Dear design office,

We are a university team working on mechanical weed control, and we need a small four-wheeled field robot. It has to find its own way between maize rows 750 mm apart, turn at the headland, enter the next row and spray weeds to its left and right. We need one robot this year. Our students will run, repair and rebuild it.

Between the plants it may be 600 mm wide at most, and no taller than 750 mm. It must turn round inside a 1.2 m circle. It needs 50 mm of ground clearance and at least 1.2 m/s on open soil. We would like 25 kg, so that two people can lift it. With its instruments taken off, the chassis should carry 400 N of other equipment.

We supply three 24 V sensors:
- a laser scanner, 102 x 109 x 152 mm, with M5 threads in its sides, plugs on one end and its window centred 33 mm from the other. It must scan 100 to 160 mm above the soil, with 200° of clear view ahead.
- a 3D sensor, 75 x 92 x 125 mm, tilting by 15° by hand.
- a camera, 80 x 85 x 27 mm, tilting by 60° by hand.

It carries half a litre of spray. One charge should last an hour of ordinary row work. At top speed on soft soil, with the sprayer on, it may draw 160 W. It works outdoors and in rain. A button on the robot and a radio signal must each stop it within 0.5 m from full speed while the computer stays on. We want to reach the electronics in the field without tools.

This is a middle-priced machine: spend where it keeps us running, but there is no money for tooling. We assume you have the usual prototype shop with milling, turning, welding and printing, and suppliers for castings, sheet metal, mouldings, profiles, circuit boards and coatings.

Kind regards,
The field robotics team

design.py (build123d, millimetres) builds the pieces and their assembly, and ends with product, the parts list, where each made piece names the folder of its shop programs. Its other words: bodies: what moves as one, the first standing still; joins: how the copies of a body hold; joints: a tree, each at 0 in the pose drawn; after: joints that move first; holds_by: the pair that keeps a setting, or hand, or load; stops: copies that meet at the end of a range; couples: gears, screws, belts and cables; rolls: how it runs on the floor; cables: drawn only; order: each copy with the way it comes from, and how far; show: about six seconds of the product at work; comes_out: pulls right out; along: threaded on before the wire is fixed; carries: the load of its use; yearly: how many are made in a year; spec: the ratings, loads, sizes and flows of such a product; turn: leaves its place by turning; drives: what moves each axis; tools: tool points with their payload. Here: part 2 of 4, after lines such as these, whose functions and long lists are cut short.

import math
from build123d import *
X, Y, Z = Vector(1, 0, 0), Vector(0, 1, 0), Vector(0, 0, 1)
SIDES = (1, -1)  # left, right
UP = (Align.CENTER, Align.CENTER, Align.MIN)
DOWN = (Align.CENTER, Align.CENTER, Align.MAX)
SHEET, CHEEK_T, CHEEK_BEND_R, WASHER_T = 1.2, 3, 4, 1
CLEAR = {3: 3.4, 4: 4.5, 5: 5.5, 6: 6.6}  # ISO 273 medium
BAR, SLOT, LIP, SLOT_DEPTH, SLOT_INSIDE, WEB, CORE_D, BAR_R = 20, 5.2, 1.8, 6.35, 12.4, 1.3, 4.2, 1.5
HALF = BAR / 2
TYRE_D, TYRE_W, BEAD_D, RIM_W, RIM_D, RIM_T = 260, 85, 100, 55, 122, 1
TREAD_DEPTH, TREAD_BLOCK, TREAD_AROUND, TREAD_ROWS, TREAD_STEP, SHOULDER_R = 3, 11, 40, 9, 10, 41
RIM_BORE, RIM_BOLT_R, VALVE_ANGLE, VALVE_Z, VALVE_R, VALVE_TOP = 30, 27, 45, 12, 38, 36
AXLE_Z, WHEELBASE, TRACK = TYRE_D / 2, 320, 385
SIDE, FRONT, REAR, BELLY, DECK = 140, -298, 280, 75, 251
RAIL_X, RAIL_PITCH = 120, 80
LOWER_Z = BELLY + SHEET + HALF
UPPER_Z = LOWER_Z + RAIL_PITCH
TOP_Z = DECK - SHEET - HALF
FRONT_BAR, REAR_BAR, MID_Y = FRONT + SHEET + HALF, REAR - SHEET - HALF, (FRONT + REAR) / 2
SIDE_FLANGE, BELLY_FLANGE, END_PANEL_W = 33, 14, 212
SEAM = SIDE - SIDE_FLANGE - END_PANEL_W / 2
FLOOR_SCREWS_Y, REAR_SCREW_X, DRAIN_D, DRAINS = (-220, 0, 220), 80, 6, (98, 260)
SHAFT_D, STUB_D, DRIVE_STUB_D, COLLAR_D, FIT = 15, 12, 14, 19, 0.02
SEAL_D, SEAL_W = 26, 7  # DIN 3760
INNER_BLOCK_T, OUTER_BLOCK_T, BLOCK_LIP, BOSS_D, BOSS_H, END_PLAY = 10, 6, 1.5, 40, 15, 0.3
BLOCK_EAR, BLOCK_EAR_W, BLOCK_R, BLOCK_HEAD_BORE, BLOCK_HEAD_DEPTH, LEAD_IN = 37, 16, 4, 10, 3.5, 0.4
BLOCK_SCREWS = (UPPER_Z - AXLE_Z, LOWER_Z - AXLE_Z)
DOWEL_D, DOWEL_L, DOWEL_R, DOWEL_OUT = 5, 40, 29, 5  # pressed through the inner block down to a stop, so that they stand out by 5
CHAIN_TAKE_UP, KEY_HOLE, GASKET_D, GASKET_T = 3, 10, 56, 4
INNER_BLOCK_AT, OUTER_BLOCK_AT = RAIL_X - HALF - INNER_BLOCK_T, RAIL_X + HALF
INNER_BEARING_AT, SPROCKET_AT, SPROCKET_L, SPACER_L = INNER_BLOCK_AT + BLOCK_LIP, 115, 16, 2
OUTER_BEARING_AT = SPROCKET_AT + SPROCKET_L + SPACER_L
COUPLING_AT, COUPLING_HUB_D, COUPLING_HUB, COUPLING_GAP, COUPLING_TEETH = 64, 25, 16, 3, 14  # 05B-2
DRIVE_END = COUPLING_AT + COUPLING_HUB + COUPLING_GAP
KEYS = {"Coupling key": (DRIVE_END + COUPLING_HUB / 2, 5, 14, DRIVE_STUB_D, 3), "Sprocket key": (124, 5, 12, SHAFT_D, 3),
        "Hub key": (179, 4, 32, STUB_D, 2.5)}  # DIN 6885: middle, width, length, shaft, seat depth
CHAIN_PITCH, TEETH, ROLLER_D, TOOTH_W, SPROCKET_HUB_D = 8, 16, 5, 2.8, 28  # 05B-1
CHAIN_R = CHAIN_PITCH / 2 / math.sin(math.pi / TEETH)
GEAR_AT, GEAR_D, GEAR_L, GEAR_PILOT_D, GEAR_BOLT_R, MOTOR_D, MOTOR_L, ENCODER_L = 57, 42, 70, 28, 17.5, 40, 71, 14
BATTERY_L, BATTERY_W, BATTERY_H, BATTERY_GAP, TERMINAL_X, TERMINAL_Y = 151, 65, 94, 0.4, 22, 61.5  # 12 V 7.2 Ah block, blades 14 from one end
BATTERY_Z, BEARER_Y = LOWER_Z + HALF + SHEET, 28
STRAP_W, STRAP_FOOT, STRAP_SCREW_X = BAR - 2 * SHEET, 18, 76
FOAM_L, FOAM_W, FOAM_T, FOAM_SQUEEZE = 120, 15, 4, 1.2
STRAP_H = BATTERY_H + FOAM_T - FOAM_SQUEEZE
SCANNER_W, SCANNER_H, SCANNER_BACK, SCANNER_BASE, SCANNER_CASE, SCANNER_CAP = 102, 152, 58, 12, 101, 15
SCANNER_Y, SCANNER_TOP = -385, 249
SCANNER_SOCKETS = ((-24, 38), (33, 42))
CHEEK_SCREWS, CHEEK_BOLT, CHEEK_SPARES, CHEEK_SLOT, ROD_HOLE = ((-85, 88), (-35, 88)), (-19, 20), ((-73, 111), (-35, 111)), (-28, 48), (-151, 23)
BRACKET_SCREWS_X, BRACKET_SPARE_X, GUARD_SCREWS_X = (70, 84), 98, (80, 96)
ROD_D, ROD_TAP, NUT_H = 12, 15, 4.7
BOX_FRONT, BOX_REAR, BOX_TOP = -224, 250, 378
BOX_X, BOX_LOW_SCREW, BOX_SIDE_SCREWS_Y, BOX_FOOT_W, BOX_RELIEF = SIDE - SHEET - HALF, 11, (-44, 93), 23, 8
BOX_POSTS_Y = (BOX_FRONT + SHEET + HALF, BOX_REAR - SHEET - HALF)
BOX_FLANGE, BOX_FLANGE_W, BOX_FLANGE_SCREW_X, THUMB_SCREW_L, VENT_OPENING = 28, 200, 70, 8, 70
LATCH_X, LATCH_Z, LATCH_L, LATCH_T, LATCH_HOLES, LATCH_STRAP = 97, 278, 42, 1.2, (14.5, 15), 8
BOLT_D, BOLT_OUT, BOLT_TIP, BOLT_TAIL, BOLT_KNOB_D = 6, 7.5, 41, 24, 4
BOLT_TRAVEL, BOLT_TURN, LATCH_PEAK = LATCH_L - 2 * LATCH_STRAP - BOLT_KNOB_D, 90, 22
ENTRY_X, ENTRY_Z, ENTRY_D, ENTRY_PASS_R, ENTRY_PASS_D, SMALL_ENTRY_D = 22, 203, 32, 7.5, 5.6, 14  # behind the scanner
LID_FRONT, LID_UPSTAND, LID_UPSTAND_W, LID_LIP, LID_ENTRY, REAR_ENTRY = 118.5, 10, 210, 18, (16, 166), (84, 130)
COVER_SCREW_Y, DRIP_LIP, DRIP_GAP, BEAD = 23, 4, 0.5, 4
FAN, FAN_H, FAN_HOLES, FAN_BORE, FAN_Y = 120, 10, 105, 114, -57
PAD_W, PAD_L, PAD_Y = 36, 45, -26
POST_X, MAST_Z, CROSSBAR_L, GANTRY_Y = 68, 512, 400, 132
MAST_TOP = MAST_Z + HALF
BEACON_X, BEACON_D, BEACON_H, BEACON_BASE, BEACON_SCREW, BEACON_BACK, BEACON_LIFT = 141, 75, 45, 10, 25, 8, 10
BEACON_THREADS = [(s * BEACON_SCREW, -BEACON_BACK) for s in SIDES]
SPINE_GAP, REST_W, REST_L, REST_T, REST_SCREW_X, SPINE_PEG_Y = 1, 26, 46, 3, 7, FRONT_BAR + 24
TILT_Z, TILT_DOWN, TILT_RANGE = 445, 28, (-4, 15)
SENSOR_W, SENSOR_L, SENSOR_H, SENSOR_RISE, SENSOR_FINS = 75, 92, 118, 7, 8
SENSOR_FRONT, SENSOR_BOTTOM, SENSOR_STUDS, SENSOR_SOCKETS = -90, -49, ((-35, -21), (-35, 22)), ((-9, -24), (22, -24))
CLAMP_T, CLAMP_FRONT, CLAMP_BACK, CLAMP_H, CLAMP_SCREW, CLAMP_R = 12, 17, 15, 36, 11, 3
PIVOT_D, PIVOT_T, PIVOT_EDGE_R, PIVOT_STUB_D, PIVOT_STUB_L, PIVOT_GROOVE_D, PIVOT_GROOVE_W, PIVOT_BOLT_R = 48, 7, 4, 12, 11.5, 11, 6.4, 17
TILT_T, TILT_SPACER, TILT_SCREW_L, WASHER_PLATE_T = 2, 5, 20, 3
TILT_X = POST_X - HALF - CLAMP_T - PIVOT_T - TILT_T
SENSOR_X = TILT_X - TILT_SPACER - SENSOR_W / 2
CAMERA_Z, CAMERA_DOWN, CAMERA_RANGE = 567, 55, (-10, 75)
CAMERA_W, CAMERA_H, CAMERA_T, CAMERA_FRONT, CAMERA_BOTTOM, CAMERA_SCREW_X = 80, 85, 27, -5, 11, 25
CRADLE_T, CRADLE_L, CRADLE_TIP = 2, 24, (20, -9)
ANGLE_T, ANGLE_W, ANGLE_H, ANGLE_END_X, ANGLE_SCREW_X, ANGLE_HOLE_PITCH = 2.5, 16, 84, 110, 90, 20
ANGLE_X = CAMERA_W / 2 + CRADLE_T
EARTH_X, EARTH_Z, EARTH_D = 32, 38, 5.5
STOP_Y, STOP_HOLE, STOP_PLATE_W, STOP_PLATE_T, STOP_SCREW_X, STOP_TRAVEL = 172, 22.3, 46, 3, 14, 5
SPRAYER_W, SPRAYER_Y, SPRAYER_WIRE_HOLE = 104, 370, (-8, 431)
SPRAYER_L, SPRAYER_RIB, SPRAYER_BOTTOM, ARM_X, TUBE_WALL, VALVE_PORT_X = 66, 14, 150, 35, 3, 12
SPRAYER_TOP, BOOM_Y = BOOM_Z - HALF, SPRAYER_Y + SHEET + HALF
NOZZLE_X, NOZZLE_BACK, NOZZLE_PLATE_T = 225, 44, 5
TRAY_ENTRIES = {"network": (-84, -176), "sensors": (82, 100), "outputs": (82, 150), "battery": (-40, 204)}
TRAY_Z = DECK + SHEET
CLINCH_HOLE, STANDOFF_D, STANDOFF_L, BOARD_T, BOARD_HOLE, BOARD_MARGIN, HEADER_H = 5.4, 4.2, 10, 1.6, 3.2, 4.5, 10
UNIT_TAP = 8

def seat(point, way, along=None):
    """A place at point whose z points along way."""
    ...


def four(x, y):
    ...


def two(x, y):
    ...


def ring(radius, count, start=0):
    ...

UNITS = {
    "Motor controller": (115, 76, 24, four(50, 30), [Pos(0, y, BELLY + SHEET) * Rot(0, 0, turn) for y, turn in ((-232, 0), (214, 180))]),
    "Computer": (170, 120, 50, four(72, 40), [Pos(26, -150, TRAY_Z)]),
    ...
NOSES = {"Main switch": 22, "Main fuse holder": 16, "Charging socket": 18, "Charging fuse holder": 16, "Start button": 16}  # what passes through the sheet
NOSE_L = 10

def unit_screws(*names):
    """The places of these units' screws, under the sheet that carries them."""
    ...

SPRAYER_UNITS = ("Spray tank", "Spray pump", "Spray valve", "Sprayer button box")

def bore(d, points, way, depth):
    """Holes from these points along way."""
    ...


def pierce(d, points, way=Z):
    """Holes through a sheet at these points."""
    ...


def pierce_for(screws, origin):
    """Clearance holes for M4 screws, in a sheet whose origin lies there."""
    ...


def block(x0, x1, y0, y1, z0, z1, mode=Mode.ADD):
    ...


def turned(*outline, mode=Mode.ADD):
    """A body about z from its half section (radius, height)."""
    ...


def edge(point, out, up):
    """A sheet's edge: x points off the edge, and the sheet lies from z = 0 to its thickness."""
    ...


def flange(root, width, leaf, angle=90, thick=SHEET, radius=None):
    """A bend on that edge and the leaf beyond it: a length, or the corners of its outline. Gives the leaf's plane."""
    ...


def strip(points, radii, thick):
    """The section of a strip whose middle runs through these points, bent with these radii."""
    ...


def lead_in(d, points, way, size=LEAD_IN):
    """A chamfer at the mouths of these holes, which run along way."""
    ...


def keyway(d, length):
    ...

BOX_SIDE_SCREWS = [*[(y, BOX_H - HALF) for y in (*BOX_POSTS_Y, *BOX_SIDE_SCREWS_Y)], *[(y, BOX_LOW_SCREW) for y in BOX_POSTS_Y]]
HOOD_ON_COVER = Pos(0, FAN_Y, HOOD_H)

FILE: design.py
def make_pivot_disc():
    stub, end = PIVOT_STUB_D / 2 - FIT, PIVOT_T + PIVOT_STUB_L
    with BuildPart() as disc:
        Cylinder(PIVOT_D / 2, PIVOT_T, align=UP)
        fillet(disc.edges().sort_by(Axis.Z)[-1], PIVOT_EDGE_R)
        groove = [PIVOT_T + CLAMP_T / 2 - s * PIVOT_GROOVE_W / 2 for s in SIDES]  # the tilt screw bears here and keeps the stub in
        turned((0, PIVOT_T), (stub, PIVOT_T), (stub, groove[0]), (PIVOT_GROOVE_D / 2, groove[0]), (PIVOT_GROOVE_D / 2, groove[1]), (stub, groove[1]),
               (stub, end - 0.5), (stub - 0.5, end), (0, end))
        bore(4, ring(PIVOT_BOLT_R, 3), Z, PIVOT_T)
    return disc.part


def clamp_outline():
    with BuildSketch() as outline:
        with Locations(((CLAMP_BACK - CLAMP_FRONT) / 2, 0)):
            RectangleRounded(CLAMP_FRONT + CLAMP_BACK, CLAMP_H, CLAMP_R)
    return outline.sketch


def make_clamp_block():
    with BuildPart() as clamp:
        extrude(clamp_outline(), CLAMP_T)
        bore(PIVOT_STUB_D, [(0, 0)], Z, CLAMP_T)
        bore(5, two(0, CLAMP_SCREW), Z, CLAMP_T)
        bore(6, [(0, 0, CLAMP_T / 2)], -X, CLAMP_FRONT)
        with Locations(seat((-CLAMP_FRONT, 0, CLAMP_T / 2), X)):
            Cone(4.5, 3, 1.5, align=UP, mode=Mode.SUBTRACT)
    return clamp.part


def make_washer_plate():
    with BuildPart() as plate:
        with BuildSketch():
            RectangleRounded(BAR - 2, CLAMP_H + 2, 5)
        extrude(amount=WASHER_PLATE_T)
        pierce(CLEAR[5], two(0, CLAMP_SCREW))
    return plate.part


def make_camera_bracket():
    """Origin at the heel; the foot points along x."""
    bend = 2 * ANGLE_T
    with BuildPart() as angle:
        block(bend, ANGLE_END_X - ANGLE_X, -ANGLE_W / 2, ANGLE_W / 2, 0, ANGLE_T)
        flange(edge((bend, 0, 0), -X, Z), ANGLE_W, ANGLE_H - bend, thick=ANGLE_T)
        pierce(CLEAR[5], [(x - ANGLE_X, 0) for x in (POST_X, ANGLE_SCREW_X)])
        pierce(CLEAR[5], [(0, 0, CAMERA_Z - MAST_TOP + k * ANGLE_HOLE_PITCH) for k in (-1, 0, 1)], X)
    return angle.part


def make_camera_cradle():
    """Origin on the pivot, in the camera's axes."""
    half, middle = ANGLE_X - 2 * CRADLE_T, CAMERA_FRONT + CRADLE_L / 2
    with BuildPart() as cradle:
        block(-half, half, CAMERA_FRONT, CAMERA_FRONT + CRADLE_L, CAMERA_BOTTOM - CRADLE_T, CAMERA_BOTTOM)
        for s in SIDES:
            tip = CRADLE_TIP[1] - middle
            corners = [(CRADLE_TIP[0], tip), (CRADLE_TIP[0], tip + 6), (8, CRADLE_L / 2 - 3)]
            flange(edge((s * half, middle, CAMERA_BOTTOM - CRADLE_T), s * X, Z), CRADLE_L, [(u, s * v) for u, v in corners[::s]], -90, CRADLE_T)
        pierce(CLEAR[5], two(ANGLE_X, 0), X)
        pierce(CLEAR[3], [(s * CAMERA_SCREW_X, middle, CAMERA_BOTTOM) for s in SIDES])
    return cradle.part


def make_stop_plate():
    """Origin on the button's axis."""
    front = GANTRY_Y - HALF - STOP_Y
    with BuildPart() as plate:
        with BuildSketch():
            with Locations((0, (front + STOP_PLATE_W / 2) / 2)):
                RectangleRounded(STOP_PLATE_W, STOP_PLATE_W / 2 - front, 4)
        extrude(amount=STOP_PLATE_T)
        pierce(STOP_HOLE, [(0, 0)])  # IEC 60947 panel hole 22
        pierce(CLEAR[5], [(s * STOP_SCREW_X, GANTRY_Y - STOP_Y) for s in SIDES])
    return plate.part


# ---------------------------------------------------------------- sprayer

def make_sprayer_housing():
    """Origin amid the upper front edge. The tank hangs low on its front, pump and valve on its back between two posts"""
    origin, bend = Vector(0, SPRAYER_Y, SPRAYER_TOP), 2 * SHEET
    half, low = SPRAYER_W / 2 - bend, SPRAYER_BOTTOM - SPRAYER_TOP
    with BuildPart() as housing:
        block(-half, half, 0, SHEET, low, -bend)
        for s in SIDES:
            flange(edge((s * half, 0, (low - bend) / 2), s * X, Y), -low - bend, SPRAYER_RIB - bend)
        shelf = [(0, -half), (SPRAYER_L - bend, -half), (SPRAYER_L - bend, half), (0, half)]
        flange(edge((0, 0, -bend), Z, Y), 2 * (ARM_X - HALF - 1), shelf)
        x, z = SPRAYER_WIRE_HOLE
        pierce(SMALL_ENTRY_D, [(x, 0, z - SPRAYER_TOP)], Y)
        pierce(CLEAR[5], [(s * ARM_X, 0, UPPER_Z - SPRAYER_TOP) for s in SIDES], Y)
        pierce(CLEAR[5], [(s * ARM_X, BOOM_Y - SPRAYER_Y, 0) for s in SIDES])
        pierce(12, [UNITS["Sprayer button box"][4][0].position - origin])
        pierce_for(unit_screws(*SPRAYER_UNITS), origin)
    return housing.part


def make_nozzle_plate():
    """Origin on the screw's axis."""
    with BuildPart() as plate:
        with BuildSketch():
            with Locations((0, NOZZLE_BACK / 2)):
                RectangleRounded(BAR, NOZZLE_BACK + BAR, 2)
        extrude(amount=NOZZLE_PLATE_T)
        bore(CLEAR[5], [(0, 0)], Z, NOZZLE_PLATE_T)
        bore(8, [(0, NOZZLE_BACK)], Z, NOZZLE_PLATE_T)
    return plate.part


# ---------------------------------------------------------------- standard parts

def hexagon(across_flats, z0, z1, mode=Mode.ADD):
    with BuildSketch(Plane.XY.offset(z0)) as outline:
        RegularPolygon(across_flats / 2, 6, major_radius=False)
    extrude(outline.sketch, z1 - z0, mode=mode)


def shank(d, length):
    turned((0, 0), (d / 2, 0), (d / 2, 0.12 * d - length), (0.38 * d, -length), (0, -length))


def make_cap_screw(d, length):
    head, key = {4: (7, 3), 5: (8.5, 4), 6: (10, 5)}[d]  # ISO 4762
    with BuildPart() as screw:
        shank(d, length)
        turned((0, 0), (head / 2, 0), (head / 2, 0.9 * d), (head / 2 - 0.08 * d, d), (0, d))
        hexagon(key, 0.45 * d, d, Mode.SUBTRACT)
    return screw.part


def make_button_screw(d, length):
    head, high, key = {4: (7.6, 2.2, 2.5), 5: (9.5, 2.75, 3)}[d]  # ISO 7380
    with BuildPart() as screw:
        shank(d, length)
        turned((0, 0), (head / 2, 0), (head / 2, 0.15 * high), (0.45 * head, 0.4 * high), (0.34 * head, 0.75 * high), (0.2 * head, high), (0, high))
        hexagon(key, 0.4 * high, high, Mode.SUBTRACT)
    return screw.part


def make_pan_screw(d, length):
    head, high = {3: (5.6, 2.4), 4: (8, 3.1), 5: (9.5, 3.7)}[d]  # ISO 7045
    with BuildPart() as screw:
        shank(d, length)
        turned((0, 0), (head / 2, 0), (head / 2, 0.45 * high), (0.42 * head, 0.78 * high), (0.3 * head, high), (0, high))
        with Locations((0, 0, high)), PolarLocations(0, 2, angular_range=180):
            Box(d, d / 5, high, mode=Mode.SUBTRACT)
    return screw.part


def make_hex_bolt(d, length):
    with BuildPart() as bolt:
        shank(d, length)
        hexagon(10, 0, 4)  # ISO 4017 M6
    return bolt.part


def make_set_screw(d, length):
    with BuildPart() as screw:
        shank(d, length)
        hexagon(d / 2, -d / 2, 0, Mode.SUBTRACT)
    return screw.part


def make_thumb_screw():
    with BuildPart() as screw:  # DIN 464 M4
        shank(4, THUMB_SCREW_L)
        turned((0, 0), (4, 0), (4, 6), (7.6, 6), (8, 6.4), (8, 9.1), (7.6, 9.5), (0, 9.5))
        with Locations((0, 0, 8)), PolarLocations(8, 30):
            Box(0.6, 0.6, 4, rotation=(0, 0, 45), mode=Mode.SUBTRACT)  # knurl
    return screw.part


def make_tilt_screw():
    with BuildPart() as screw:  # DIN 653 M6
        shank(6, TILT_SCREW_L)
        turned((0, 0), (11.6, 0), (12, 0.4), (12, 4.6), (11.6, 5), (0, 5))
        with Locations((0, 0, 2.5)), PolarLocations(12, 45):
            Box(0.6, 0.6, 6, rotation=(0, 0, 45), mode=Mode.SUBTRACT)
    return screw.part


def make_stud(d, length):
    with BuildPart() as stud:
        Cylinder(d / 2, length, align=DOWN)
    return stud.part


def make_nut(d, locking):
    flats, high, over_all = {4: (7, 3.2, 5), 5: (8, NUT_H, 6.2)}[d]  # ISO 4032, ISO 10511
    with BuildPart() as nut:
        hexagon(flats, 0, high)
        if locking:
            Cylinder(0.47 * flats, over_all, align=UP)
        bore(d, [(0, 0)], Z, over_all)
    return nut.part


def make_sleeve(inside, outside, length):
    """Washers, spacers, standoffs and bearing rings."""
    with BuildPart() as sleeve:
        Cylinder(outside / 2, length, align=UP)
        bore(inside, [(0, 0)], Z, length)
    return sleeve.part


def make_clinch_nut():
    with BuildPart() as nut:
        turned((2, -0.9), (CLINCH_HOLE / 2, -0.9), (CLINCH_HOLE / 2, 0), (3.95, 0), (3.95, 2), (2, 2))
    return nut.part


def make_slot_nut():
    half = [(4, 0), (4, -2.4), (2.7, -3.7)]
    with BuildPart() as nut:
        with BuildSketch(Plane.YZ.offset(-4)):
            Polygon((2.4, 0.8), (2.4, 0), *half, *[(-x, y) for x, y in half[::-1]], (-2.4, 0), (-2.4, 0.8), align=None)
        extrude(amount=11.5)
        with Locations((5.9, 0, -3.5)):
            Sphere(1)
        bore(5, [Z], -Z, 5)
    return nut.part


def make_dowel():
    with BuildPart() as dowel:
        Cylinder(DOWEL_D / 2, DOWEL_L, align=UP)
        chamfer(dowel.edges().filter_by(GeomType.CIRCLE), 0.5)
    return dowel.part


def make_key(name):
    _, width, length, _, _ = KEYS[name]
    with BuildPart() as key:
        with BuildSketch():
            SlotOverall(length, width)
        extrude(amount=width)
    return key.part


def make_grommet(hole, *passes):
    """For a hole in the sheet; passes are the openings (x, y, diameter) that grip the cables."""
    neck, outside, rim = hole / 2 + 0.15, hole / 2 + 2, 1.5  # the neck as moulded, before the hole squeezes it
    with BuildPart() as grommet:
        turned((0, rim), (outside - 1, rim), (outside, 0), (neck, 0), (neck, -SHEET), (outside, -SHEET), (outside - 1, -SHEET - rim), (0, -SHEET - rim))
        for x, y, d in passes:
            pierce(d, [(x, y)])
    return grommet.part


def make_shaft_seal():
    case_r, lip = SEAL_D / 2 + 0.1, SHAFT_D / 2 - 0.25  # as moulded, before block and shaft squeeze it
    with BuildPart() as seal:
        turned((case_r, 0), (case_r, SEAL_W), (lip + 1, SEAL_W), (lip, 2), (lip, 1.5), (lip + 2, 1), (lip + 2.5, SEAL_W - 1.5), (case_r - 1.5, SEAL_W - 1.5),
               (case_r - 1.5, 0))
    return seal.part


def make_cable_tie():
    with BuildPart() as tie:
        with BuildSketch():
            RectangleRounded(BAR + 1.8, BAR + 1.8, BAR_R + 0.9)
            with Locations((HALF + 2, 0)):
                Rectangle(4, 5)
            RectangleRounded(BAR, BAR, BAR_R, mode=Mode.SUBTRACT)
        extrude(amount=1.8, both=True)
    return tie.part


# ---------------------------------------------------------------- bought wheel: z along the axle

CARCASS_R = TYRE_D / 2 - TREAD_DEPTH
CROWN = TYRE_W / 2 - SHOULDER_R


def tyre_section(inset, bead):
    """The carcass's outline, or one that lies so much further in."""
    r, foot = SHOULDER_R - inset, RIM_W / 2 - inset
    with BuildSketch(Plane.XZ) as section:
        with BuildLine():
            Polyline((bead, 0), (bead, foot - 4), (bead + 4, foot), (RIM_D / 2 - 1, foot))
            TangentArc((CARCASS_R - SHOULDER_R, CROWN + r), (RIM_D / 2 - 1, foot), tangent=(-1, 0))
            RadiusArc((CARCASS_R - SHOULDER_R, CROWN + r), (CARCASS_R - inset, CROWN), r)
            Line((CARCASS_R - inset, CROWN), (CARCASS_R - inset, 0))
            mirror(about=Plane.XZ)
        make_face()
    return section.sketch


def on_tread(across):
    """The place on the carcass that lies so far from the crown's middle."""
    lean = max(abs(across) - CROWN, 0) / SHOULDER_R * math.copysign(1, across)
    normal = Vector(math.cos(lean), 0, math.sin(lean))
    return Plane(Vector(CARCASS_R - SHOULDER_R, 0, max(-CROWN, min(CROWN, across))) + normal * SHOULDER_R, Y, normal)


def make_tyre():
    blocks = []
    for row in range(-(TREAD_ROWS // 2), TREAD_ROWS // 2 + 1):
        plane = on_tread(row * TREAD_STEP)
        half = TREAD_BLOCK / math.sqrt(2)
        along = half * plane.origin.X / CARCASS_R
        with BuildPart() as tread_block:
            with BuildSketch(plane.offset(-2)):
                Polygon((along, 0), (0, half), (-along, 0), (0, -half), align=None)
            extrude(amount=TREAD_DEPTH + 1.8)
        blocks += [Rot(0, 0, 360 * (k + row % 2 / 2) / TREAD_AROUND) * tread_block.part for k in range(TREAD_AROUND)]
    with BuildPart() as tyre:
        revolve(tyre_section(0, BEAD_D / 2), Axis.Z)
        for s in SIDES:
            rib = on_tread(s * (TREAD_ROWS / 2 + 0.6) * TREAD_STEP)
            turned(*[(p.X, p.Z) for p in (rib.from_local_coords((0, v, w)) for v, w in ((-2, -1), (-1.2, 1.5), (1.2, 1.5), (2, -1)))])
            turned(*[(r, s * z) for r, z in ((71, 37.5), (71.5, 39.6), (73, 40.2), (74, 39))])  # rim line
        revolve(tyre_section(4.5, BEAD_D / 2 - 1), Axis.Z, mode=Mode.SUBTRACT)
        add(blocks, clean=False)
    return tyre.part


def make_inner_tube():
    with BuildPart() as tube:
        revolve(tyre_section(4.7, BEAD_D / 2 + 0.1), Axis.Z)
        revolve(tyre_section(5.7, BEAD_D / 2 + 1.1), Axis.Z, mode=Mode.SUBTRACT)
        way = X.rotate(Axis.Z, VALVE_ANGLE)
        pierce(7.05, [way * BEAD_D / 2 + Z * VALVE_Z], way)
    return tube.part


def rim_half(valve_hole):
    mid = RIM_T / 2
    path = [(RIM_BORE / 2, mid), (BEAD_D / 2 - mid, mid), (BEAD_D / 2 - mid, RIM_W / 2 + mid), (RIM_D / 2 - 2, RIM_W / 2 + mid), (RIM_D / 2, RIM_W / 2 + 5)]
    with BuildPart() as rim:
        revolve(Plane.XZ * strip(path, (6, 5.5, 3), RIM_T), Axis.Z)
        pierce(CLEAR[6], ring(RIM_BOLT_R, 4))
        if valve_hole:
            way = X.rotate(Axis.Z, VALVE_ANGLE)
            pierce(8, [way * BEAD_D / 2 + Z * VALVE_Z], way)
    return rim.part


def make_outer_rim():
    return rim_half(True)


def make_inner_rim():
    return rim_half(False)


def make_tyre_valve():
    foot = BEAD_D / 2 + 1.1
    with BuildPart() as valve:
        with BuildLine(Plane.XZ):
            FilletPolyline((foot, VALVE_Z), (VALVE_R, VALVE_Z), (VALVE_R, VALVE_TOP), radius=6)
        with BuildSketch(Plane((foot, 0, VALVE_Z), z_dir=X)):
            Circle(3.5)
        sweep()
        with Locations(seat((foot, 0, VALVE_Z), X)):
            Cylinder(6, 1, align=UP)
    return valve.part


def make_valve_cap():
    with BuildPart() as cap:
        with Locations((VALVE_R, 0, VALVE_TOP - 3)):
            Cylinder(4.5, 12, align=UP)
            Cylinder(3.5, 3, align=UP, mode=Mode.SUBTRACT)
    return cap.part


# ---------------------------------------------------------------- bought drive parts

def toothed_hub(teeth, hub_d, length, d, screw_at):
    """A sprocket for chain 05B with its teeth at z = 0, bored, keyed and tapped for a set screw over the key."""
    r = CHAIN_PITCH / 2 / math.sin(math.pi / teeth)
    with BuildPart() as sprocket:
        with BuildSketch():
            Circle(r + 2)
            with PolarLocations(r, teeth):
                Circle(ROLLER_D / 2 + 0.1, mode=Mode.SUBTRACT)
                Polygon((-0.9, 2.4), (2.4, 3.8), (2.4, -3.8), (-0.9, -2.4), align=None, mode=Mode.SUBTRACT)
        extrude(amount=TOOTH_W)
        Cylinder(hub_d / 2, length, align=UP)
        bore(d, [(0, 0)], Z, length)
        keyway(d, length)
        bore(4, [Z * screw_at], X, hub_d)
    return sprocket.part


def make_sprocket():
    return toothed_hub(TEETH, SPROCKET_HUB_D, SPROCKET_L, SHAFT_D, KEYS["Sprocket key"][0] - SPROCKET_AT)


def make_chain():
    """Closed round two sprockets, at the origin and one wheelbase along x."""
    run = WHEELBASE // CHAIN_PITCH
    half = [Vector(k * CHAIN_PITCH, CHAIN_R) for k in range(run)] + [Vector(WHEELBASE, 0) + Vector(0, CHAIN_R).rotate(Axis.Z, -360 * k / TEETH)
        for k in range(TEETH // 2)]
    pins = half + [Vector(WHEELBASE, 0) - p for p in half]
    links = [seat((p + q) / 2, Z, q - p) for p, q in zip(pins, pins[1:] + pins[:1])]
    with BuildPart() as inner:
        with BuildSketch(Plane.XY.offset(1.5), Plane.XY.offset(-2.35)):
            SlotCenterToCenter(CHAIN_PITCH, 7.1)
        extrude(amount=0.85)
        with GridLocations(CHAIN_PITCH, 0, 2, 1):
            Cylinder(ROLLER_D / 2, 3)
    with BuildPart() as outer:
        with BuildSketch(Plane.XY.offset(2.35)):
            SlotCenterToCenter(CHAIN_PITCH, 6.8)
        extrude(amount=0.85)
        with Locations((0, 0, 3.2)), GridLocations(CHAIN_PITCH, 0, 2, 1):
            Cylinder(1.15, 0.8, align=UP)
        mirror(about=Plane.XY)
    with BuildPart() as chain:
        add([at * (outer if k % 2 else inner).part for k, at in enumerate(links)], clean=False)
    return chain.part


COUPLING_SCREW_AT = 9.5  # from the toothed face


def make_coupling_hub(d):
    return toothed_hub(COUPLING_TEETH, COUPLING_HUB_D, COUPLING_HUB, d, COUPLING_SCREW_AT)


def make_coupling_chain():
    """A ring of duplex chain with a connecting link, round the teeth of both hubs."""
    r, row = CHAIN_PITCH / 2 / math.sin(math.pi / COUPLING_TEETH), COUPLING_GAP / 2 + TOOTH_W
    with BuildPart() as chain:
        with PolarLocations(r, COUPLING_TEETH):
            Cylinder(ROLLER_D / 2, 2 * row + 1)
        for z0, z1 in ((-row - 2, -row - 0.2), (0.2 - COUPLING_GAP / 2, COUPLING_GAP / 2 - 0.2), (row + 0.2, row + 2)):
            with BuildSketch(Plane.XY.offset(z0)):
                RegularPolygon(r + 3.5, COUPLING_TEETH)
                RegularPolygon(r - 3.5, COUPLING_TEETH, mode=Mode.SUBTRACT)
            extrude(amount=z1 - z0)
    return chain.part


def make_gearhead():
    with BuildPart() as gearhead:
        Cylinder(GEAR_D / 2, GEAR_L, align=DOWN)
        chamfer(gearhead.edges().filter_by(GeomType.CIRCLE), 0.5)
        turned((0, 0), (GEAR_PILOT_D / 2 - FIT, 0), (GEAR_PILOT_D / 2 - FIT, 1.7), (GEAR_PILOT_D / 2 - 0.3, 2), (0, 2))
        bore(4, ring(GEAR_BOLT_R, 4, 45), -Z, 10)
        bore(STUB_D + 0.1, [Z * 2], -Z, 20)
    return gearhead.part


def make_gearhead_shaft():
    with BuildPart() as shaft:
        turned((0, -17.9), (STUB_D / 2, -17.9), (STUB_D / 2, 22.5), (STUB_D / 2 - 0.5, 23), (0, 23))
        with BuildSketch(Plane((0, 0, 14), Z, X)):
            SlotOverall(16, 4)
        extrude(amount=STUB_D / 2 + 1.5)
    return shaft.part


def make_motor():
    with BuildPart() as motor:
        Cylinder(MOTOR_D / 2, MOTOR_L, align=DOWN)
        chamfer(motor.edges().sort_by(Axis.Z)[0], 1)
        for s in SIDES:
            block(0, MOTOR_D / 2 + 6, s * 4, s * 7, 5 - MOTOR_L, 5.6 - MOTOR_L)  # terminals
    return motor.part


def make_encoder():
    with BuildPart() as encoder:
        Cylinder(15, ENCODER_L, align=DOWN)
        block(0, 26, -15, 15, -ENCODER_L, 0)
        block(26, 30, -9, 9, 4 - ENCODER_L, -4)  # keyed plug
    return encoder.part


def make_battery():
    with BuildPart() as battery:
        Box(BATTERY_W, BATTERY_L, BATTERY_H, align=UP)
        fillet(battery.edges().filter_by(Axis.Z) + battery.edges().group_by(Axis.Z)[-1], 2)
        for s in SIDES:
            block(s * TERMINAL_X - 3, s * TERMINAL_X + 3, TERMINAL_Y - 0.4, TERMINAL_Y + 0.4, BATTERY_H, BATTERY_H + 7)  # blades 6.3
    return battery.part


def make_foam_strip():
    with BuildPart() as foam:
        Box(FOAM_L, FOAM_W, FOAM_T, align=DOWN)
    return foam.part


# ---------------------------------------------------------------- bought sensors, lamps and fittings

def scanner_outline(inset=0):
    with BuildSketch() as outline:
        Circle(SCANNER_W / 2 - inset)
        Rectangle(SCANNER_W - 2 * inset, SCANNER_BACK - inset, align=(Align.CENTER, Align.MIN))
        fillet(outline.vertices().group_by(Axis.Y)[-1], 5)
    return outline.sketch


def scanner_panel_outline():
    with BuildSketch(Plane.XZ) as outline:
        with BuildLine():
            Polyline((-17, -51), (-18, -77), (18, -77), (17, -51))
            ThreePointArc((17, -51), (0, -45), (-17, -51))
        make_face()
    return outline.sketch


def make_scanner_base():
    """The scanner hangs head down; its origin is on the axis, in the face with the sockets."""
    with BuildPart() as base:
        extrude(scanner_outline(), -SCANNER_BASE)
        chamfer(base.edges().group_by(Axis.Z)[-1], 1)
        with Locations(*SCANNER_SOCKETS):
            Cylinder(6, 8, align=UP)  # M12 sockets
        with Locations((-4, 26), (19, 26)):
            Cylinder(9, 2.5, align=UP)  # blind caps
        block(-8, 32, 15, 23, 0, 1.5)  # sealing strip
        bore(7, [(-38, -20), (38, -20)], -Z, 2)
        with Locations((-38, -20, -2), (38, -20, -2)):
            Cylinder(2.7, 1.6, align=UP)  # the lid's screws
    return base.part


SCANNER_THREADS = [(s * SCANNER_W / 2, FRONT + u - SCANNER_Y, BELLY + v - SCANNER_TOP) for s in SIDES for u, v in CHEEK_SCREWS]


def make_scanner_housing():
    with BuildPart() as housing:
        extrude(Pos(0, 0, -SCANNER_BASE) * scanner_outline(), SCANNER_BASE - SCANNER_CASE)
        chamfer(housing.edges().group_by(Axis.Z)[0], 1.5)
        extrude(Pos(0, 0, -80) * (scanner_outline(-1) - scanner_outline(0.6)), -0.8, mode=Mode.SUBTRACT)  # seam
        extrude(Pos(0, 4 - SCANNER_W / 2, 0) * scanner_panel_outline(), 5, dir=-Y, mode=Mode.SUBTRACT)
        block(-6, 6, -SCANNER_W, 1.5 - SCANNER_W / 2, -SCANNER_CASE, -81, Mode.SUBTRACT)  # mark of the scan's middle
        for point in SCANNER_THREADS:
            bore(5, [point], -X * math.copysign(1, point[0]), 9)
    return housing.part


def make_scanner_display():
    with BuildPart() as display:
        extrude(Pos(0, 4 - SCANNER_W / 2, 0) * scanner_panel_outline(), 4, dir=-Y)
        Cylinder(SCANNER_W / 2 - 0.3, SCANNER_H, align=DOWN, mode=Mode.INTERSECT)
        block(-4, 4, -SCANNER_W, 2 - SCANNER_W / 2, -63, -50, Mode.SUBTRACT)
        bore(6, [(x, 3 - SCANNER_W / 2, z) for x, z in ((-11, -58), (11, -58), (-11, -70), (0, -70), (11, -70))], -Y, 4)  # lamps
    return display.part


def make_scanner_window():
    r, cap = SCANNER_W / 2, SCANNER_CAP - SCANNER_H
    with BuildPart() as window:
        turned((0, -SCANNER_CASE), (r - 6, -SCANNER_CASE), (r - 6, -SCANNER_CASE - 3), (r - 14, -SCANNER_CASE - 3), (r - 3, cap), (r - 1, cap),
               (r - 1, 2 - SCANNER_H), (r - 3, -SCANNER_H), (0, -SCANNER_H))
        block(-24, 24, 20, SCANNER_BACK - 2, cap, -SCANNER_CASE)
    return window.part


def make_round_plug(d, length):
    """M12 plug, IEC 61076-2-101, over its socket."""
    with BuildPart() as plug:
        turned((6, 0), (d / 2, 0), (d / 2, 11), (d / 2 - 1, 11), (d / 2 - 1, 13), (d / 2, 13), (d / 2, 0.75 * length), (d / 2 - 3, length), (0, length), (0, 8), (6, 8))
    return plug.part


SENSOR_PANE_SCREWS = [(x, SENSOR_BOTTOM + SENSOR_H / 2 + z) for x, z in four(SENSOR_W / 2 - 5.5, SENSOR_H / 2 - 5.5)]


def make_depth_sensor():
    """Origin on the tilt axis, amid the width; it looks along -y."""
    front, back, low, top = SENSOR_FRONT, SENSOR_FRONT + SENSOR_L, SENSOR_BOTTOM, SENSOR_BOTTOM + SENSOR_H
    fin_pitch, fin_t, fin_l = (SENSOR_W - 5) / (SENSOR_FINS - 1), 3, 33
    with BuildPart() as sensor:
        block(-SENSOR_W / 2, SENSOR_W / 2, front, back, low, top)
        fillet(sensor.edges().filter_by(Axis.Y), 4)
        with BuildSketch(Plane.XY.offset(top - 4)):  # raised keypad with a bowed front
            with BuildLine():
                Polyline((-SENSOR_W / 2, front + 30), (-SENSOR_W / 2, back), (SENSOR_W / 2, back), (SENSOR_W / 2, front + 30))
                ThreePointArc((SENSOR_W / 2, front + 30), (0, front + 18), (-SENSOR_W / 2, front + 30))
            make_face()
        extrude(amount=SENSOR_RISE + 4)
        block(-8, 8, front + 40, front + 50, top + SENSOR_RISE - 1, top + SENSOR_RISE, Mode.SUBTRACT)  # display
        for k in range(SENSOR_FINS - 1):
            x = (k + 1 - SENSOR_FINS / 2) * fin_pitch
            block(x - (fin_pitch - fin_t) / 2, x + (fin_pitch - fin_t) / 2, back - fin_l, back, top - 9, top + SENSOR_RISE, Mode.SUBTRACT)
            block(x - (fin_pitch - fin_t) / 2, x + (fin_pitch - fin_t) / 2, back - 14, back, low, top, Mode.SUBTRACT)
        block(2.5 - SENSOR_W / 2, SENSOR_W / 2 - 2.5, front, front + 1, low + 2.5, top - 2.5, Mode.SUBTRACT)  # seat of the pane
        with BuildSketch(Plane.XZ.offset(-front - 13)):  # seam of the front frame
            with Locations((0, (low + top) / 2)):
                Rectangle(SENSOR_W + 2, SENSOR_H + 2)
                RectangleRounded(SENSOR_W - 1.2, SENSOR_H - 1.2, 3.4, mode=Mode.SUBTRACT)
        extrude(amount=0.8, mode=Mode.SUBTRACT)
        with Locations(*[seat((x, front + 1, z), -Y) for x, z in SENSOR_PANE_SCREWS]):
            Cylinder(1.8, 1, align=UP)  # the pane's screws
        with Locations(*[(s * SENSOR_W / 2, front + y, low + 26) for s in SIDES for y in (30, 37, 44)]):
            Box(3, 3, 44, mode=Mode.SUBTRACT)  # cooling grooves
        block(SENSOR_W / 2 - 0.6, SENSOR_W / 2, front + 20, front + 44, low + 55, top - 10, Mode.SUBTRACT)  # rating plate
        with Locations(*[(x, y, low) for x, y in SENSOR_SOCKETS]):
            Cylinder(6, 8, align=DOWN)
        bore(5, [(SENSOR_W / 2, y, z) for y, z in SENSOR_STUDS], -X, 9)
    return sensor.part


def make_depth_sensor_window():
    half, low, top = SENSOR_W / 2 - 2.5, SENSOR_BOTTOM + 2.5, SENSOR_BOTTOM + SENSOR_H - 2.5
    with BuildPart() as window:
        block(-half, half, SENSOR_FRONT, SENSOR_FRONT + 1, low, top)
        block(-17, 17, SENSOR_FRONT, SENSOR_FRONT + 0.5, top - 40, top - 8, Mode.SUBTRACT)  # in front of the lens
        pierce(4, [(x, SENSOR_FRONT, z) for x, z in (*SENSOR_PANE_SCREWS, (18, low + 22))], Y)
    return window.part


CAMERA_THREADS = [(s * CAMERA_SCREW_X, CAMERA_FRONT + CRADLE_L / 2, CAMERA_BOTTOM) for s in SIDES]
CAMERA_TOP, CAMERA_MID = CAMERA_BOTTOM + CAMERA_H, CAMERA_FRONT + CAMERA_T / 2
CAMERA_SOCKETS = [seat((CAMERA_W / 2, CAMERA_MID, CAMERA_TOP - 17), X, Z), seat((CAMERA_W / 2, CAMERA_MID - 3, CAMERA_BOTTOM + 30), X, Z)]


def make_camera():
    with BuildPart() as camera:
        block(-CAMERA_W / 2, CAMERA_W / 2, CAMERA_FRONT, CAMERA_FRONT + CAMERA_T, CAMERA_BOTTOM, CAMERA_TOP)
        fillet(camera.edges().filter_by(Axis.X), 1.5)
        bore(3, CAMERA_THREADS, Z, 6)
        bore(3, [(s * 27, CAMERA_FRONT + 21, CAMERA_TOP) for s in SIDES], -Z, 1.5)  # lamps
        bore(14, [(0, CAMERA_FRONT, CAMERA_TOP - 19)], Y, 4)
        bore(6, [(16, CAMERA_FRONT, CAMERA_TOP - 32)], Y, 0.6)
        bore(3, [(EARTH_X, CAMERA_FRONT, EARTH_Z)], Y, 4)
        with Locations(*[seat((x, CAMERA_FRONT + 0.5, (CAMERA_BOTTOM + CAMERA_TOP) / 2 + z), -Y) for x, z in four(CAMERA_W / 2 - 2.2, CAMERA_H / 2 - 2.2)]):
            Cylinder(1.6, 1.3, align=UP)  # the case's screws
        for s in SIDES:
            with BuildSketch(Plane((s * (CAMERA_W / 2 - 1.5), CAMERA_MID, (CAMERA_BOTTOM + CAMERA_TOP) / 2), Y, s * X)):  # seams of the end plates
                Rectangle(CAMERA_T + 2, CAMERA_H + 2)
                RectangleRounded(CAMERA_T - 0.8, CAMERA_H - 0.8, 1.1, mode=Mode.SUBTRACT)
            extrude(amount=0.4, mode=Mode.SUBTRACT)
        with Locations(CAMERA_SOCKETS[0]):
            Box(24, 12, 7, align=DOWN, mode=Mode.SUBTRACT)
        with Locations(CAMERA_SOCKETS[1]):
            Box(12, 8, 10, align=DOWN, mode=Mode.SUBTRACT)
    return camera.part


def make_camera_lens():
    with BuildPart() as lens:
        turned((0, -4), (7, -4), (7, 0), (8, 0), (8, 5), (5.5, 5), (4, 3), (0, 3.5))
    return lens.part


def make_camera_terminal_plug():
    with BuildPart() as plug:
        Box(26, 14, 17, align=UP)
        Box(24, 12 + 2 * FIT, 7, align=DOWN)
        with Locations((0, 0, 17)), GridLocations(4, 6, 6, 2):
            Box(2.6, 3.4, 6, mode=Mode.SUBTRACT)
        block(13, 15, -6, -1, 1, 18)  # latch
    return plug.part


def make_blade_terminal():
    """The camera's earth tab 4.8 in its sleeve; it lies along x on the camera's face, z = 0."""
    with BuildPart() as terminal:
        Cylinder(1.5 + FIT / 2, 4, align=DOWN)
        block(-5, 7, -EARTH_D / 2, EARTH_D / 2, 0, EARTH_D)
        fillet(terminal.edges().filter_by(Axis.X).group_by(Axis.Z)[-1], 2)
        block(7, 17, -2.4, 2.4, EARTH_D / 2 - 0.4, EARTH_D / 2 + 0.4)
    return terminal.part


def make_blade_receptacle():
    with BuildPart() as receptacle:
        block(9, 18, -3, 3, EARTH_D / 2 - 1.3, EARTH_D / 2 + 1.3)
        with Locations(seat((18, 0, EARTH_D / 2), X)):
            Cylinder(EARTH_D / 2, 14, align=UP)
        block(9, 17, -2.4, 2.4, EARTH_D / 2 - 0.4 + FIT / 2, EARTH_D / 2 + 0.4 - FIT / 2, Mode.SUBTRACT)
    return receptacle.part


def make_camera_network_plug():
    with BuildPart() as plug:
        Box(14, 12, 12, align=UP)
        Box(12, 8 + 2 * FIT, 10, align=DOWN)
        turned((0, 12), (5.5, 12), (3.5, 30), (0, 30))
    return plug.part


def make_beacon_base():
    with BuildPart() as base:
        Cylinder(BEACON_D / 2, BEACON_BASE, align=UP)
        chamfer(base.edges().filter_by(GeomType.CIRCLE), 1)
        Cylinder(12, BEACON_H - 12, align=UP)  # carrier of the diodes
        bore(5, BEACON_THREADS, Z, BEACON_BASE - 2)
    return base.part


def make_beacon_lens():
    foot, top, wall = BEACON_D / 2 - 2, BEACON_D / 2 - 5.5, 2
    with BuildPart() as lens:
        turned((foot - wall, BEACON_BASE), (foot, BEACON_BASE), (top, BEACON_H - 2), (top - 2, BEACON_H), (0, BEACON_H), (0, BEACON_H - wall),
               (top - wall, BEACON_H - wall))
        with Locations((0, 0, BEACON_BASE + 2)), PolarLocations(foot - 1.3, 36):
            Box(2.4, 2, 17, align=UP)  # ribs
        for z in (BEACON_H - 12, BEACON_H - 9, BEACON_H - 6):  # rings above the ribs
            r = foot + (top - foot) * (z - BEACON_BASE) / (BEACON_H - 2 - BEACON_BASE)
            turned((r - 0.6, z - 1), (r + 0.6, z), (r - 0.6, z + 1))
        for r in (6, 12, 18, 24):  # prisms in the top
            turned((r - 2, BEACON_H), (r, BEACON_H - 0.8), (r + 2, BEACON_H), mode=Mode.SUBTRACT)
    return lens.part


def make_stop_body():
    with BuildPart() as body:
        turned((0, -13), (11, -13), (11, 0), (22, 0), (22, 1), (11.5, 2.5), (11.5, 8), (9.2, 8), (9.2, -2), (0, -2))
    return body.part


def make_stop_head():
    with BuildPart() as head:
        turned((0, 3), (9, 3), (9, 8 + STOP_TRAVEL), (14, 8 + STOP_TRAVEL), (15.5, 32), (0, 32))
        fillet(head.edges().sort_by(Axis.Z)[-1], 5)
    return head.part


def make_stop_contacts():
    with BuildPart() as contacts:
        Box(29, 29, 6, align=DOWN)
        Box(20, 36, 34, align=DOWN)
    return contacts.part

def make_latch_plate():
    with BuildPart() as plate:
        with BuildSketch():
            Rectangle(LATCH_L, 2 * LATCH_HOLES[1])
            with Locations(*four(*LATCH_HOLES)):
                Circle(LATCH_L / 2 - LATCH_HOLES[0])
            Polygon((-LATCH_HOLES[0], 0), (LATCH_HOLES[0], 0), (LATCH_HOLES[0], LATCH_PEAK - 3), (4, LATCH_PEAK - 3), (0, LATCH_PEAK), (-4, LATCH_PEAK - 3),
                    (-LATCH_HOLES[0], LATCH_PEAK - 3), align=None)
        extrude(amount=LATCH_T)
        for s in SIDES:
            with BuildSketch(Plane.YZ.offset(s * (LATCH_L - LATCH_STRAP) / 2)):
                Rectangle(BOLT_D + 3, BOLT_OUT, align=(Align.CENTER, Align.MIN))
                with Locations((0, BOLT_OUT)):
                    Circle(BOLT_D / 2 + 1.5)
            extrude(amount=LATCH_STRAP / 2, both=True)
        block(-LATCH_L / 2, LATCH_L / 2, -BOLT_D / 2 - 1.5, BOLT_D / 2 + 1.5, 0, BOLT_OUT - BOLT_KNOB_D / 2 - 0.3)
        tab = (BOLT_TRAVEL - BOLT_KNOB_D) / 2 - 0.3  # the knob hangs in a notch at either end of this tab, and is turned up to pass it
        block(-tab, tab, -BOLT_D / 2 - 1.5, -BOLT_D / 2 - 0.2, 0, BOLT_OUT + BOLT_D / 2)
        bore(BOLT_D + 0.2, [(-LATCH_L, 0, BOLT_OUT)], X, 2 * LATCH_L)
        pierce(CLEAR[4], four(*LATCH_HOLES))
        lead_in(CLEAR[4], [(s * LATCH_HOLES[0], -LATCH_HOLES[1], LATCH_T) for s in SIDES], -Z, 1)
    return plate.part


def make_latch_bolt():
    with BuildPart() as bolt:
        turned((0, -BOLT_TAIL), (BOLT_D / 2, -BOLT_TAIL), (BOLT_D / 2, BOLT_TIP - 1), (BOLT_D / 2 - 1, BOLT_TIP), (0, BOLT_TIP))
        with Locations(seat(Z * BOLT_TRAVEL / 2, X)):
            Cylinder(BOLT_KNOB_D / 2, 16, align=UP)
        with Locations((16, 0, BOLT_TRAVEL / 2)):
            Sphere(3.2)
    return bolt.part


def make_fan_frame():
    with BuildPart() as frame:
        with BuildSketch():
            RectangleRounded(FAN, FAN, 7)
            Circle(FAN_BORE / 2, mode=Mode.SUBTRACT)
        extrude(amount=FAN_H)
        with Locations((0, 0, FAN_H)):
            Cylinder(20, 2, align=DOWN)
            with PolarLocations(0, 2, angular_range=180):
                Box(FAN - 2, 5, 2, align=DOWN)
        for r in (27, 35, 43, 51):  # finger guard
            turned((r - 1, FAN_H - 2), (r + 1, FAN_H - 2), (r + 1, FAN_H), (r - 1, FAN_H))
        bore(4, four(FAN_HOLES / 2, FAN_HOLES / 2), Z, FAN_H)
    return frame.part


def make_fan_rotor():
    with BuildPart() as rotor:
        with Locations((0, 0, 1)):
            Cylinder(19.5, FAN_H - 3, align=UP)
        with Locations((0, 0, FAN_H / 2 - 0.7)), PolarLocations(36, 7):
            Box(38, 18, 1, rotation=(15, 0, 0))
    return rotor.part


def make_pad():
    with BuildPart() as pad:
        Box(PAD_W, PAD_L, 1, align=UP)
    return pad.part


def make_nozzle():
    with BuildPart() as nozzle:
        turned((0.3, -23), (3.4, -23), (3.9, -20), (4, -NOZZLE_PLATE_T), (4, 0), (5.5, 0), (5.5, 20), (3, 20), (3, 8), (1.5, 8), (1.5, -20), (0.3, -22))
    return nozzle.part


# ---------------------------------------------------------------- bought units under the covers

def case(name, radius=3):
    """A unit's case, with the threads in its base. Gives its sizes."""
    length, width, height, threads, _ = UNITS[name]
    with BuildSketch() as outline:
        RectangleRounded(length, width, radius)
    extrude(outline.sketch, height)
    bore(4, threads, Z, UNIT_TAP)
    return length, width, height


def fins(length, width, height, depth, pitch):
    with Locations((0, 0, height)), GridLocations(pitch, 0, int(length / pitch) - 1, 1):
        Box(0.7 * pitch, width, 2 * depth, mode=Mode.SUBTRACT)


def terminals(x, y, height, ways):
    """A header on that height, and in it a keyed plug with a row of terminals."""
    with Locations((x, y, height)):
        Box(5 * ways + 2, 10, 4, align=UP)
        Box(5 * ways, 8, 8, align=UP)
    block(x - 1, x + 1, y + 4, y + 5, height + 4, height + 8)  # key
    bore(3, [(x + 5 * (k - (ways - 1) / 2), y, height + 8) for k in range(ways)], -Z, 2)


def sockets(height, pitch, count):
    with Locations((0, 0, height)), GridLocations(pitch, 0, count, 1):
        Box(13, 14, 4, mode=Mode.SUBTRACT)


def studs(height, *points):
    """For ring terminals M6."""
    with Locations(*[(x, y, height) for x, y in points]):
        Cylinder(3, 8, align=UP)


def make_motor_controller():
    with BuildPart() as unit:
        _, width, height = case("Motor controller")
        for x, ways in ((-40, 2), (-18, 3), (12, 5), (42, 2)):  # supply, motor, encoder, bus
            terminals(x, 8 - width / 2, height, ways)
    return unit.part


def make_computer():
    with BuildPart() as unit:
        length, width, height = case("Computer", 4)
        fins(length, width, height, 12, 8)
        with Locations((-length / 2, 10, 16)), GridLocations(0, 20, 1, 5):
            Box(4, 15, 12, mode=Mode.SUBTRACT)  # three USB sockets, network and supply
    return unit.part


def make_network_switch():
    with BuildPart() as unit:
        _, _, height = case("Network switch")
        sockets(height, 18, 5)
    return unit.part


def make_board_computer():
    with BuildPart() as unit:
        _, _, height = case("Board computer", 6)
        sockets(height, 28, 3)  # network, supply and I2C
    return unit.part


def make_converter_12():
    with BuildPart() as unit:
        _, _, height = case("Converter 12 V")
        for x, ways in ((26, 2), (-12, 8)):  # in, out
            terminals(x, 0, height, ways)
    return unit.part


def make_small_unit(name):
    with BuildPart() as unit:
        _, _, height = case(name)
        terminals(0, 0, height, 4)
    return unit.part


def make_inertial_unit():
    with BuildPart() as unit:
        length, _, height = case("Inertial unit", 5)
        with Locations(seat((length / 2, 0, height / 2), X)):
            Cylinder(5, 8, align=UP)
    return unit.part


def make_panel_unit(name):
    """Switches, fuse holders and the charging socket: a sealed nose through the sheet, two terminals behind."""
    with BuildPart() as unit:
        _, _, height = case(name, 8)
        Cylinder(NOSES[name] / 2, NOSE_L, align=DOWN)
        if name == "Main switch":
            block(-3, 3, -10, 10, -22, -NOSE_L)
        elif name == "Charging socket":
            bore(13, [-NOSE_L * Z], Z, 9)
        if name == "Start button":
            terminals(0, 0, height, 2)
        else:
            studs(height, *two(10, 0))
    return unit.part


def make_socket_cap():
    r = NOSES["Charging socket"] / 2
    with BuildPart() as cap:
        turned((0, -NOSE_L), (r, -NOSE_L), (r, -3), (r + 2, -3), (r + 2, -NOSE_L - 2), (0, -NOSE_L - 2))
    return cap.part


def make_battery_cut_off():
    with BuildPart() as unit:
        _, _, height = case("Battery cut-off")
        studs(height, *two(24, -10), *two(8, 0))  # in, out
    return unit.part


def make_air_inlet():
    """Louvres that slope outward and down."""
    with BuildPart() as inlet:
        _, _, height = case("Air inlet", 5)
        Box(VENT_OPENING, VENT_OPENING, 2 * height, mode=Mode.SUBTRACT)
        with Locations((0, 0, height - 5)), GridLocations(0, 10, 1, 7):
            Box(VENT_OPENING + 2, 12, 1.2, rotation=(-45, 0, 0))
    return inlet.part


def barbs(way, *points):
    """For hose 6 x 4."""
    with Locations(*[seat(p, way) for p in points]):
        Cylinder(2.5, 8, align=UP)


def make_spray_tank():
    with BuildPart() as tank:
        length, width, height = case("Spray tank", 8)
        with BuildSketch(Plane.XY.offset(UNIT_TAP + 2)):
            RectangleRounded(length - 3, width - 3, 6.5)
        extrude(amount=height - UNIT_TAP - 3.5, mode=Mode.SUBTRACT)
        with Locations(seat((0, width / 2, 48), Y)):
            Cylinder(15, 14, align=UP)  # filler cap
        barbs(-Y, (0, -width / 2, 20))
    return tank.part


def make_spray_pump():
    with BuildPart() as pump:
        length, _, height = case("Spray pump")
        for s in SIDES:
            barbs(s * X, (s * length / 2, 0, height - 8))
    return pump.part


def make_spray_valve():
    """One inlet below, an outlet for each nozzle above."""
    with BuildPart() as valve:
        _, width, height = case("Spray valve")
        barbs(-Y, (0, -width / 2, height - 8))
        barbs(Y, *[(s * VALVE_PORT_X, width / 2, height - 8) for s in SIDES])
    return valve.part


def make_button_box():
    with BuildPart() as box:
        _, _, height = case("Sprayer button box", 6)
        Cylinder(9, height + 10, align=UP)
    return box.part


def make_button_cap():
    with BuildPart() as cap:
        Cylinder(10, 10, align=UP)
        fillet(cap.edges().sort_by(Axis.Z)[-1], 3)
    return cap.part


# ---------------------------------------------------------------- where each copy stands

def lifted(places, height):
    return [at * Pos(0, 0, height) for at in places]


def turned_over(places, depth):
    return [at * Pos(0, 0, -depth) * Rot(180, 0, 0) for at in places]


# Wheel stations: front left and rear right are driven, the other two follow by chain
STATIONS = [seat((0, y * WHEELBASE / 2, AXLE_Z), s * X, Z) for s, y in ((1, -1), (-1, 1), (1, 1), (-1, -1))]
DRIVEN, CHAINED = STATIONS[:2], STATIONS[2:]
WHEELS = [at * Pos(0, 0, TRACK / 2) * Rot(0, 0, turn) for at, turn in zip(STATIONS, (90, 90, 0, 0))]
TILT = seat((TILT_X, FRONT_BAR, TILT_Z), X, Y)
SENSOR = Pos(SENSOR_X, FRONT_BAR, TILT_Z) * Rot(TILT_DOWN, 0, 0)
CAMERA = Pos(0, FRONT_BAR, CAMERA_Z) * Rot(CAMERA_DOWN, 0, 0)
SCANNER = Pos(0, SCANNER_Y, SCANNER_TOP)
STOP = Pos(0, STOP_Y, MAST_TOP + STOP_PLATE_T)
COVER = Pos(0, 0, BOX_TOP)
HOOD = COVER * HOOD_ON_COVER
BEACONS = [Pos(s * BEACON_X, FRONT_BAR + BEACON_BACK, MAST_TOP + BEACON_LIFT) for s in SIDES]
BRACKET_SEATS = [seat((s * x, FRONT + SHEET, z), -Y, X) for xs, z in ((BRACKET_SCREWS_X, UPPER_Z), (GUARD_SCREWS_X, LOWER_Z)) for s in SIDES for x in xs]

# Seats on the bars' faces, each with a slot nut beneath: z out of the face, x along the slot
SEATS = {
    "Floor screw, thread lock": [seat((s * RAIL_X, MID_Y + y, BELLY + SHEET), -Z, Y) for s in SIDES for y in FLOOR_SCREWS_Y] + [seat((0, y, BELLY + SHEET), -Z, X)
        for y in (FRONT_BAR, REAR_BAR)],
    "Strap screw, thread lock": [seat((s * STRAP_SCREW_X, MID_Y + t * BEARER_Y, LOWER_Z + HALF), Z, X) for s in SIDES for t in SIDES],
    "Bracket screw, thread lock": BRACKET_SEATS[:4],
    "Guard screw": BRACKET_SEATS[4:],
    "Rear panel screw, thread lock": [seat((s * REAR_SCREW_X, REAR - SHEET, LOWER_Z), Y, X) for s in SIDES],
    "Top corner screw, thread lock": [seat((s * RAIL_X, FRONT + SHEET, TOP_Z), -Y, -s * X) for s in SIDES],
    "Box side screw, thread lock": [seat((s * (SIDE - SHEET), y, DECK + z), s * X, Z if z == BOX_LOW_SCREW else Y) for s in SIDES for y, z in BOX_SIDE_SCREWS],
    "Box post screw, thread lock": [seat((s * BOX_X, y + t * HALF, DECK + BOX_LOW_SCREW), t * Y, Z) for s in SIDES for y, t in zip(BOX_POSTS_Y, (-1, 1))],
    "Cover screw": [seat((s * BOX_X, COVER_SCREW_Y, BOX_TOP), Z, Y) for s in SIDES],
    "Camera bracket screw, thread lock": [seat((s * ANGLE_SCREW_X, FRONT_BAR, MAST_TOP), Z, s * X) for s in SIDES],
    "Spine rest screw, thread lock": [seat((s * REST_SCREW_X, FRONT_BAR, MAST_Z - HALF), -Z, s * X) for s in SIDES],
    "Spine peg screw, thread lock": [seat((0, SPINE_PEG_Y, MAST_Z - HALF), -Z, Y)],
    "Stop plate screw, thread lock": [seat((s * STOP_SCREW_X, GANTRY_Y, MAST_TOP), Z, s * X) for s in SIDES],
    "Nozzle plate screw": [seat((s * NOZZLE_X, BOOM_Y, SPRAYER_TOP), -Z, -s * X) for s in SIDES],
}
SUNK = HALF - SLOT_DEPTH  # from a bar's middle to the floor of a counterbore

AT = {
    # frame
    "Lower rail": [seat((s * RAIL_X, MID_Y, LOWER_Z), Y, s * X) for s in SIDES],
    "Upper rail": [seat((s * RAIL_X, MID_Y, UPPER_Z), Y, s * X) for s in SIDES],
    "Cross bar": [seat((0, y, z), X, Y) for y, z in ((FRONT_BAR, LOWER_Z), (FRONT_BAR, UPPER_Z), (REAR_BAR, LOWER_Z))],
    "Mast bearer": [seat((0, FRONT_BAR, TOP_Z), X, -Z)],
    "Sprayer bearer": [seat((0, REAR_BAR, UPPER_Z), X, -Y)],
    "Battery bearer": [seat((0, MID_Y + s * BEARER_Y, LOWER_Z), X, Y) for s in SIDES],
    "Bearer screw": [seat((s * (RAIL_X + SUNK), MID_Y + t * BEARER_Y, LOWER_Z), s * X) for s in SIDES for t in SIDES],
    **{name: [seat((s * RAIL_X, y + t * lift, z), t * Y) for s in SIDES for y, t in ((FRONT, -1), (REAR, 1))]
       for name, z, lift in (("Low corner screw", LOWER_Z, 0), ("Corner washer", UPPER_Z, 0), ("Corner screw", UPPER_Z, WASHER_T))},
    "Slot nut": [at for seats in SEATS.values() for at in lifted(seats, -LIP)],
    "Left panel": [Pos(SIDE, 0, AXLE_Z)],
    "Right panel": [Pos(-SIDE, 0, AXLE_Z)],
    "Front panel": [Pos(0, FRONT, DECK)],
    "Rear panel": [Pos(0, REAR, DECK)],
    "Floor": [Pos(0, MID_Y, BELLY)],
    "Entry grommet": [seat((s * ENTRY_X, FRONT, ENTRY_Z), -Y, X) for s in SIDES],
    **{name: [seat((s * (END_PANEL_W + SEAM) / 2, y, DECK), Z, inward) for s in SIDES]
       for name, y, inward in (("Front seam sealant", FRONT, Y), ("Rear seam sealant", REAR, -Y))},
    "Tray grommet": [Pos(x, y, TRAY_Z) for x, y in TRAY_ENTRIES.values()],
    "Small grommet": [seat((REAR_ENTRY[0], REAR, REAR_ENTRY[1]), Y), Pos(*LID_ENTRY, BOX_TOP + SHEET),
                      seat((SPRAYER_WIRE_HOLE[0], SPRAYER_Y, SPRAYER_WIRE_HOLE[1]), -Y)],
    "Battery bed": [Pos(0, MID_Y, BATTERY_Z - SHEET)],
    "Battery": [Pos(s * (BATTERY_W + BATTERY_GAP) / 2, MID_Y, BATTERY_Z) for s in SIDES],
    **{name: [Pos(0, MID_Y + s * BEARER_Y, BATTERY_Z + STRAP_H) for s in SIDES] for name in ("Battery strap", "Foam strip")},
    # wheel drives
    "Inner bearing block": lifted(STATIONS, INNER_BLOCK_AT),
    "Outer bearing block": lifted(STATIONS, OUTER_BLOCK_AT),
    "Outer block screw, thread lock": [at * Pos(x, 0, OUTER_BLOCK_AT + OUTER_BLOCK_T - BLOCK_HEAD_DEPTH) for at in STATIONS for x in BLOCK_SCREWS],
    "Dowel": [at * Pos(x, y, INNER_BLOCK_AT - DOWEL_OUT) for at in STATIONS for x, y in two(0, DOWEL_R)],
    "Bearing outer ring": lifted(STATIONS, INNER_BEARING_AT) + lifted(STATIONS, OUTER_BEARING_AT),
    "Bearing inner ring": lifted(STATIONS, INNER_BEARING_AT) + lifted(STATIONS, OUTER_BEARING_AT),
    "Shaft seal": lifted(STATIONS, OUTER_BLOCK_AT + OUTER_BLOCK_T + BOSS_H - SEAL_W),
    "Axle gasket": lifted(STATIONS, (OUTER_BLOCK_AT + OUTER_BLOCK_T + SIDE - SHEET - GASKET_T) / 2),
    "Blanking plug": [at * Pos(x, 0, SIDE) for at in CHAINED for x in BLOCK_SCREWS],
    "Drive shaft": lifted(DRIVEN, SPROCKET_AT),
    "Chain shaft": lifted(CHAINED, SPROCKET_AT),
    **{name: [at * seat((d / 2 - depth, 0, middle), X, Z) for at in (DRIVEN if name == "Coupling key" else STATIONS)] for name, (middle, _, _, d, depth) in KEYS.items()},
    "Sprocket": lifted(STATIONS, SPROCKET_AT),
    "Sprocket set screw, thread lock": [at * seat((SHAFT_D / 2 + 2 + 5, 0, KEYS["Sprocket key"][0]), X) for at in STATIONS],
    "Shaft spacer": lifted(STATIONS, SPROCKET_AT + SPROCKET_L),
    "Roller chain": [seat((s * (SPROCKET_AT + TOOTH_W / 2), -WHEELBASE / 2, AXLE_Z), X, Y) for s in SIDES],
    "Motor coupling hub": turned_over(DRIVEN, -COUPLING_AT - COUPLING_HUB),
    "Coupling chain": lifted(DRIVEN, DRIVE_END - COUPLING_GAP / 2),
    "Wheel coupling hub": lifted(DRIVEN, DRIVE_END),
    "Coupling set screw, thread lock": [at * seat((key_top + 4, 0, z), X) for key_top, z in (
        (STUB_D / 2 + 1.5, COUPLING_AT + COUPLING_HUB - COUPLING_SCREW_AT), (DRIVE_STUB_D / 2 + 2, DRIVE_END + COUPLING_SCREW_AT)) for at in DRIVEN],
    "Motor mount": lifted(DRIVEN, GEAR_AT),
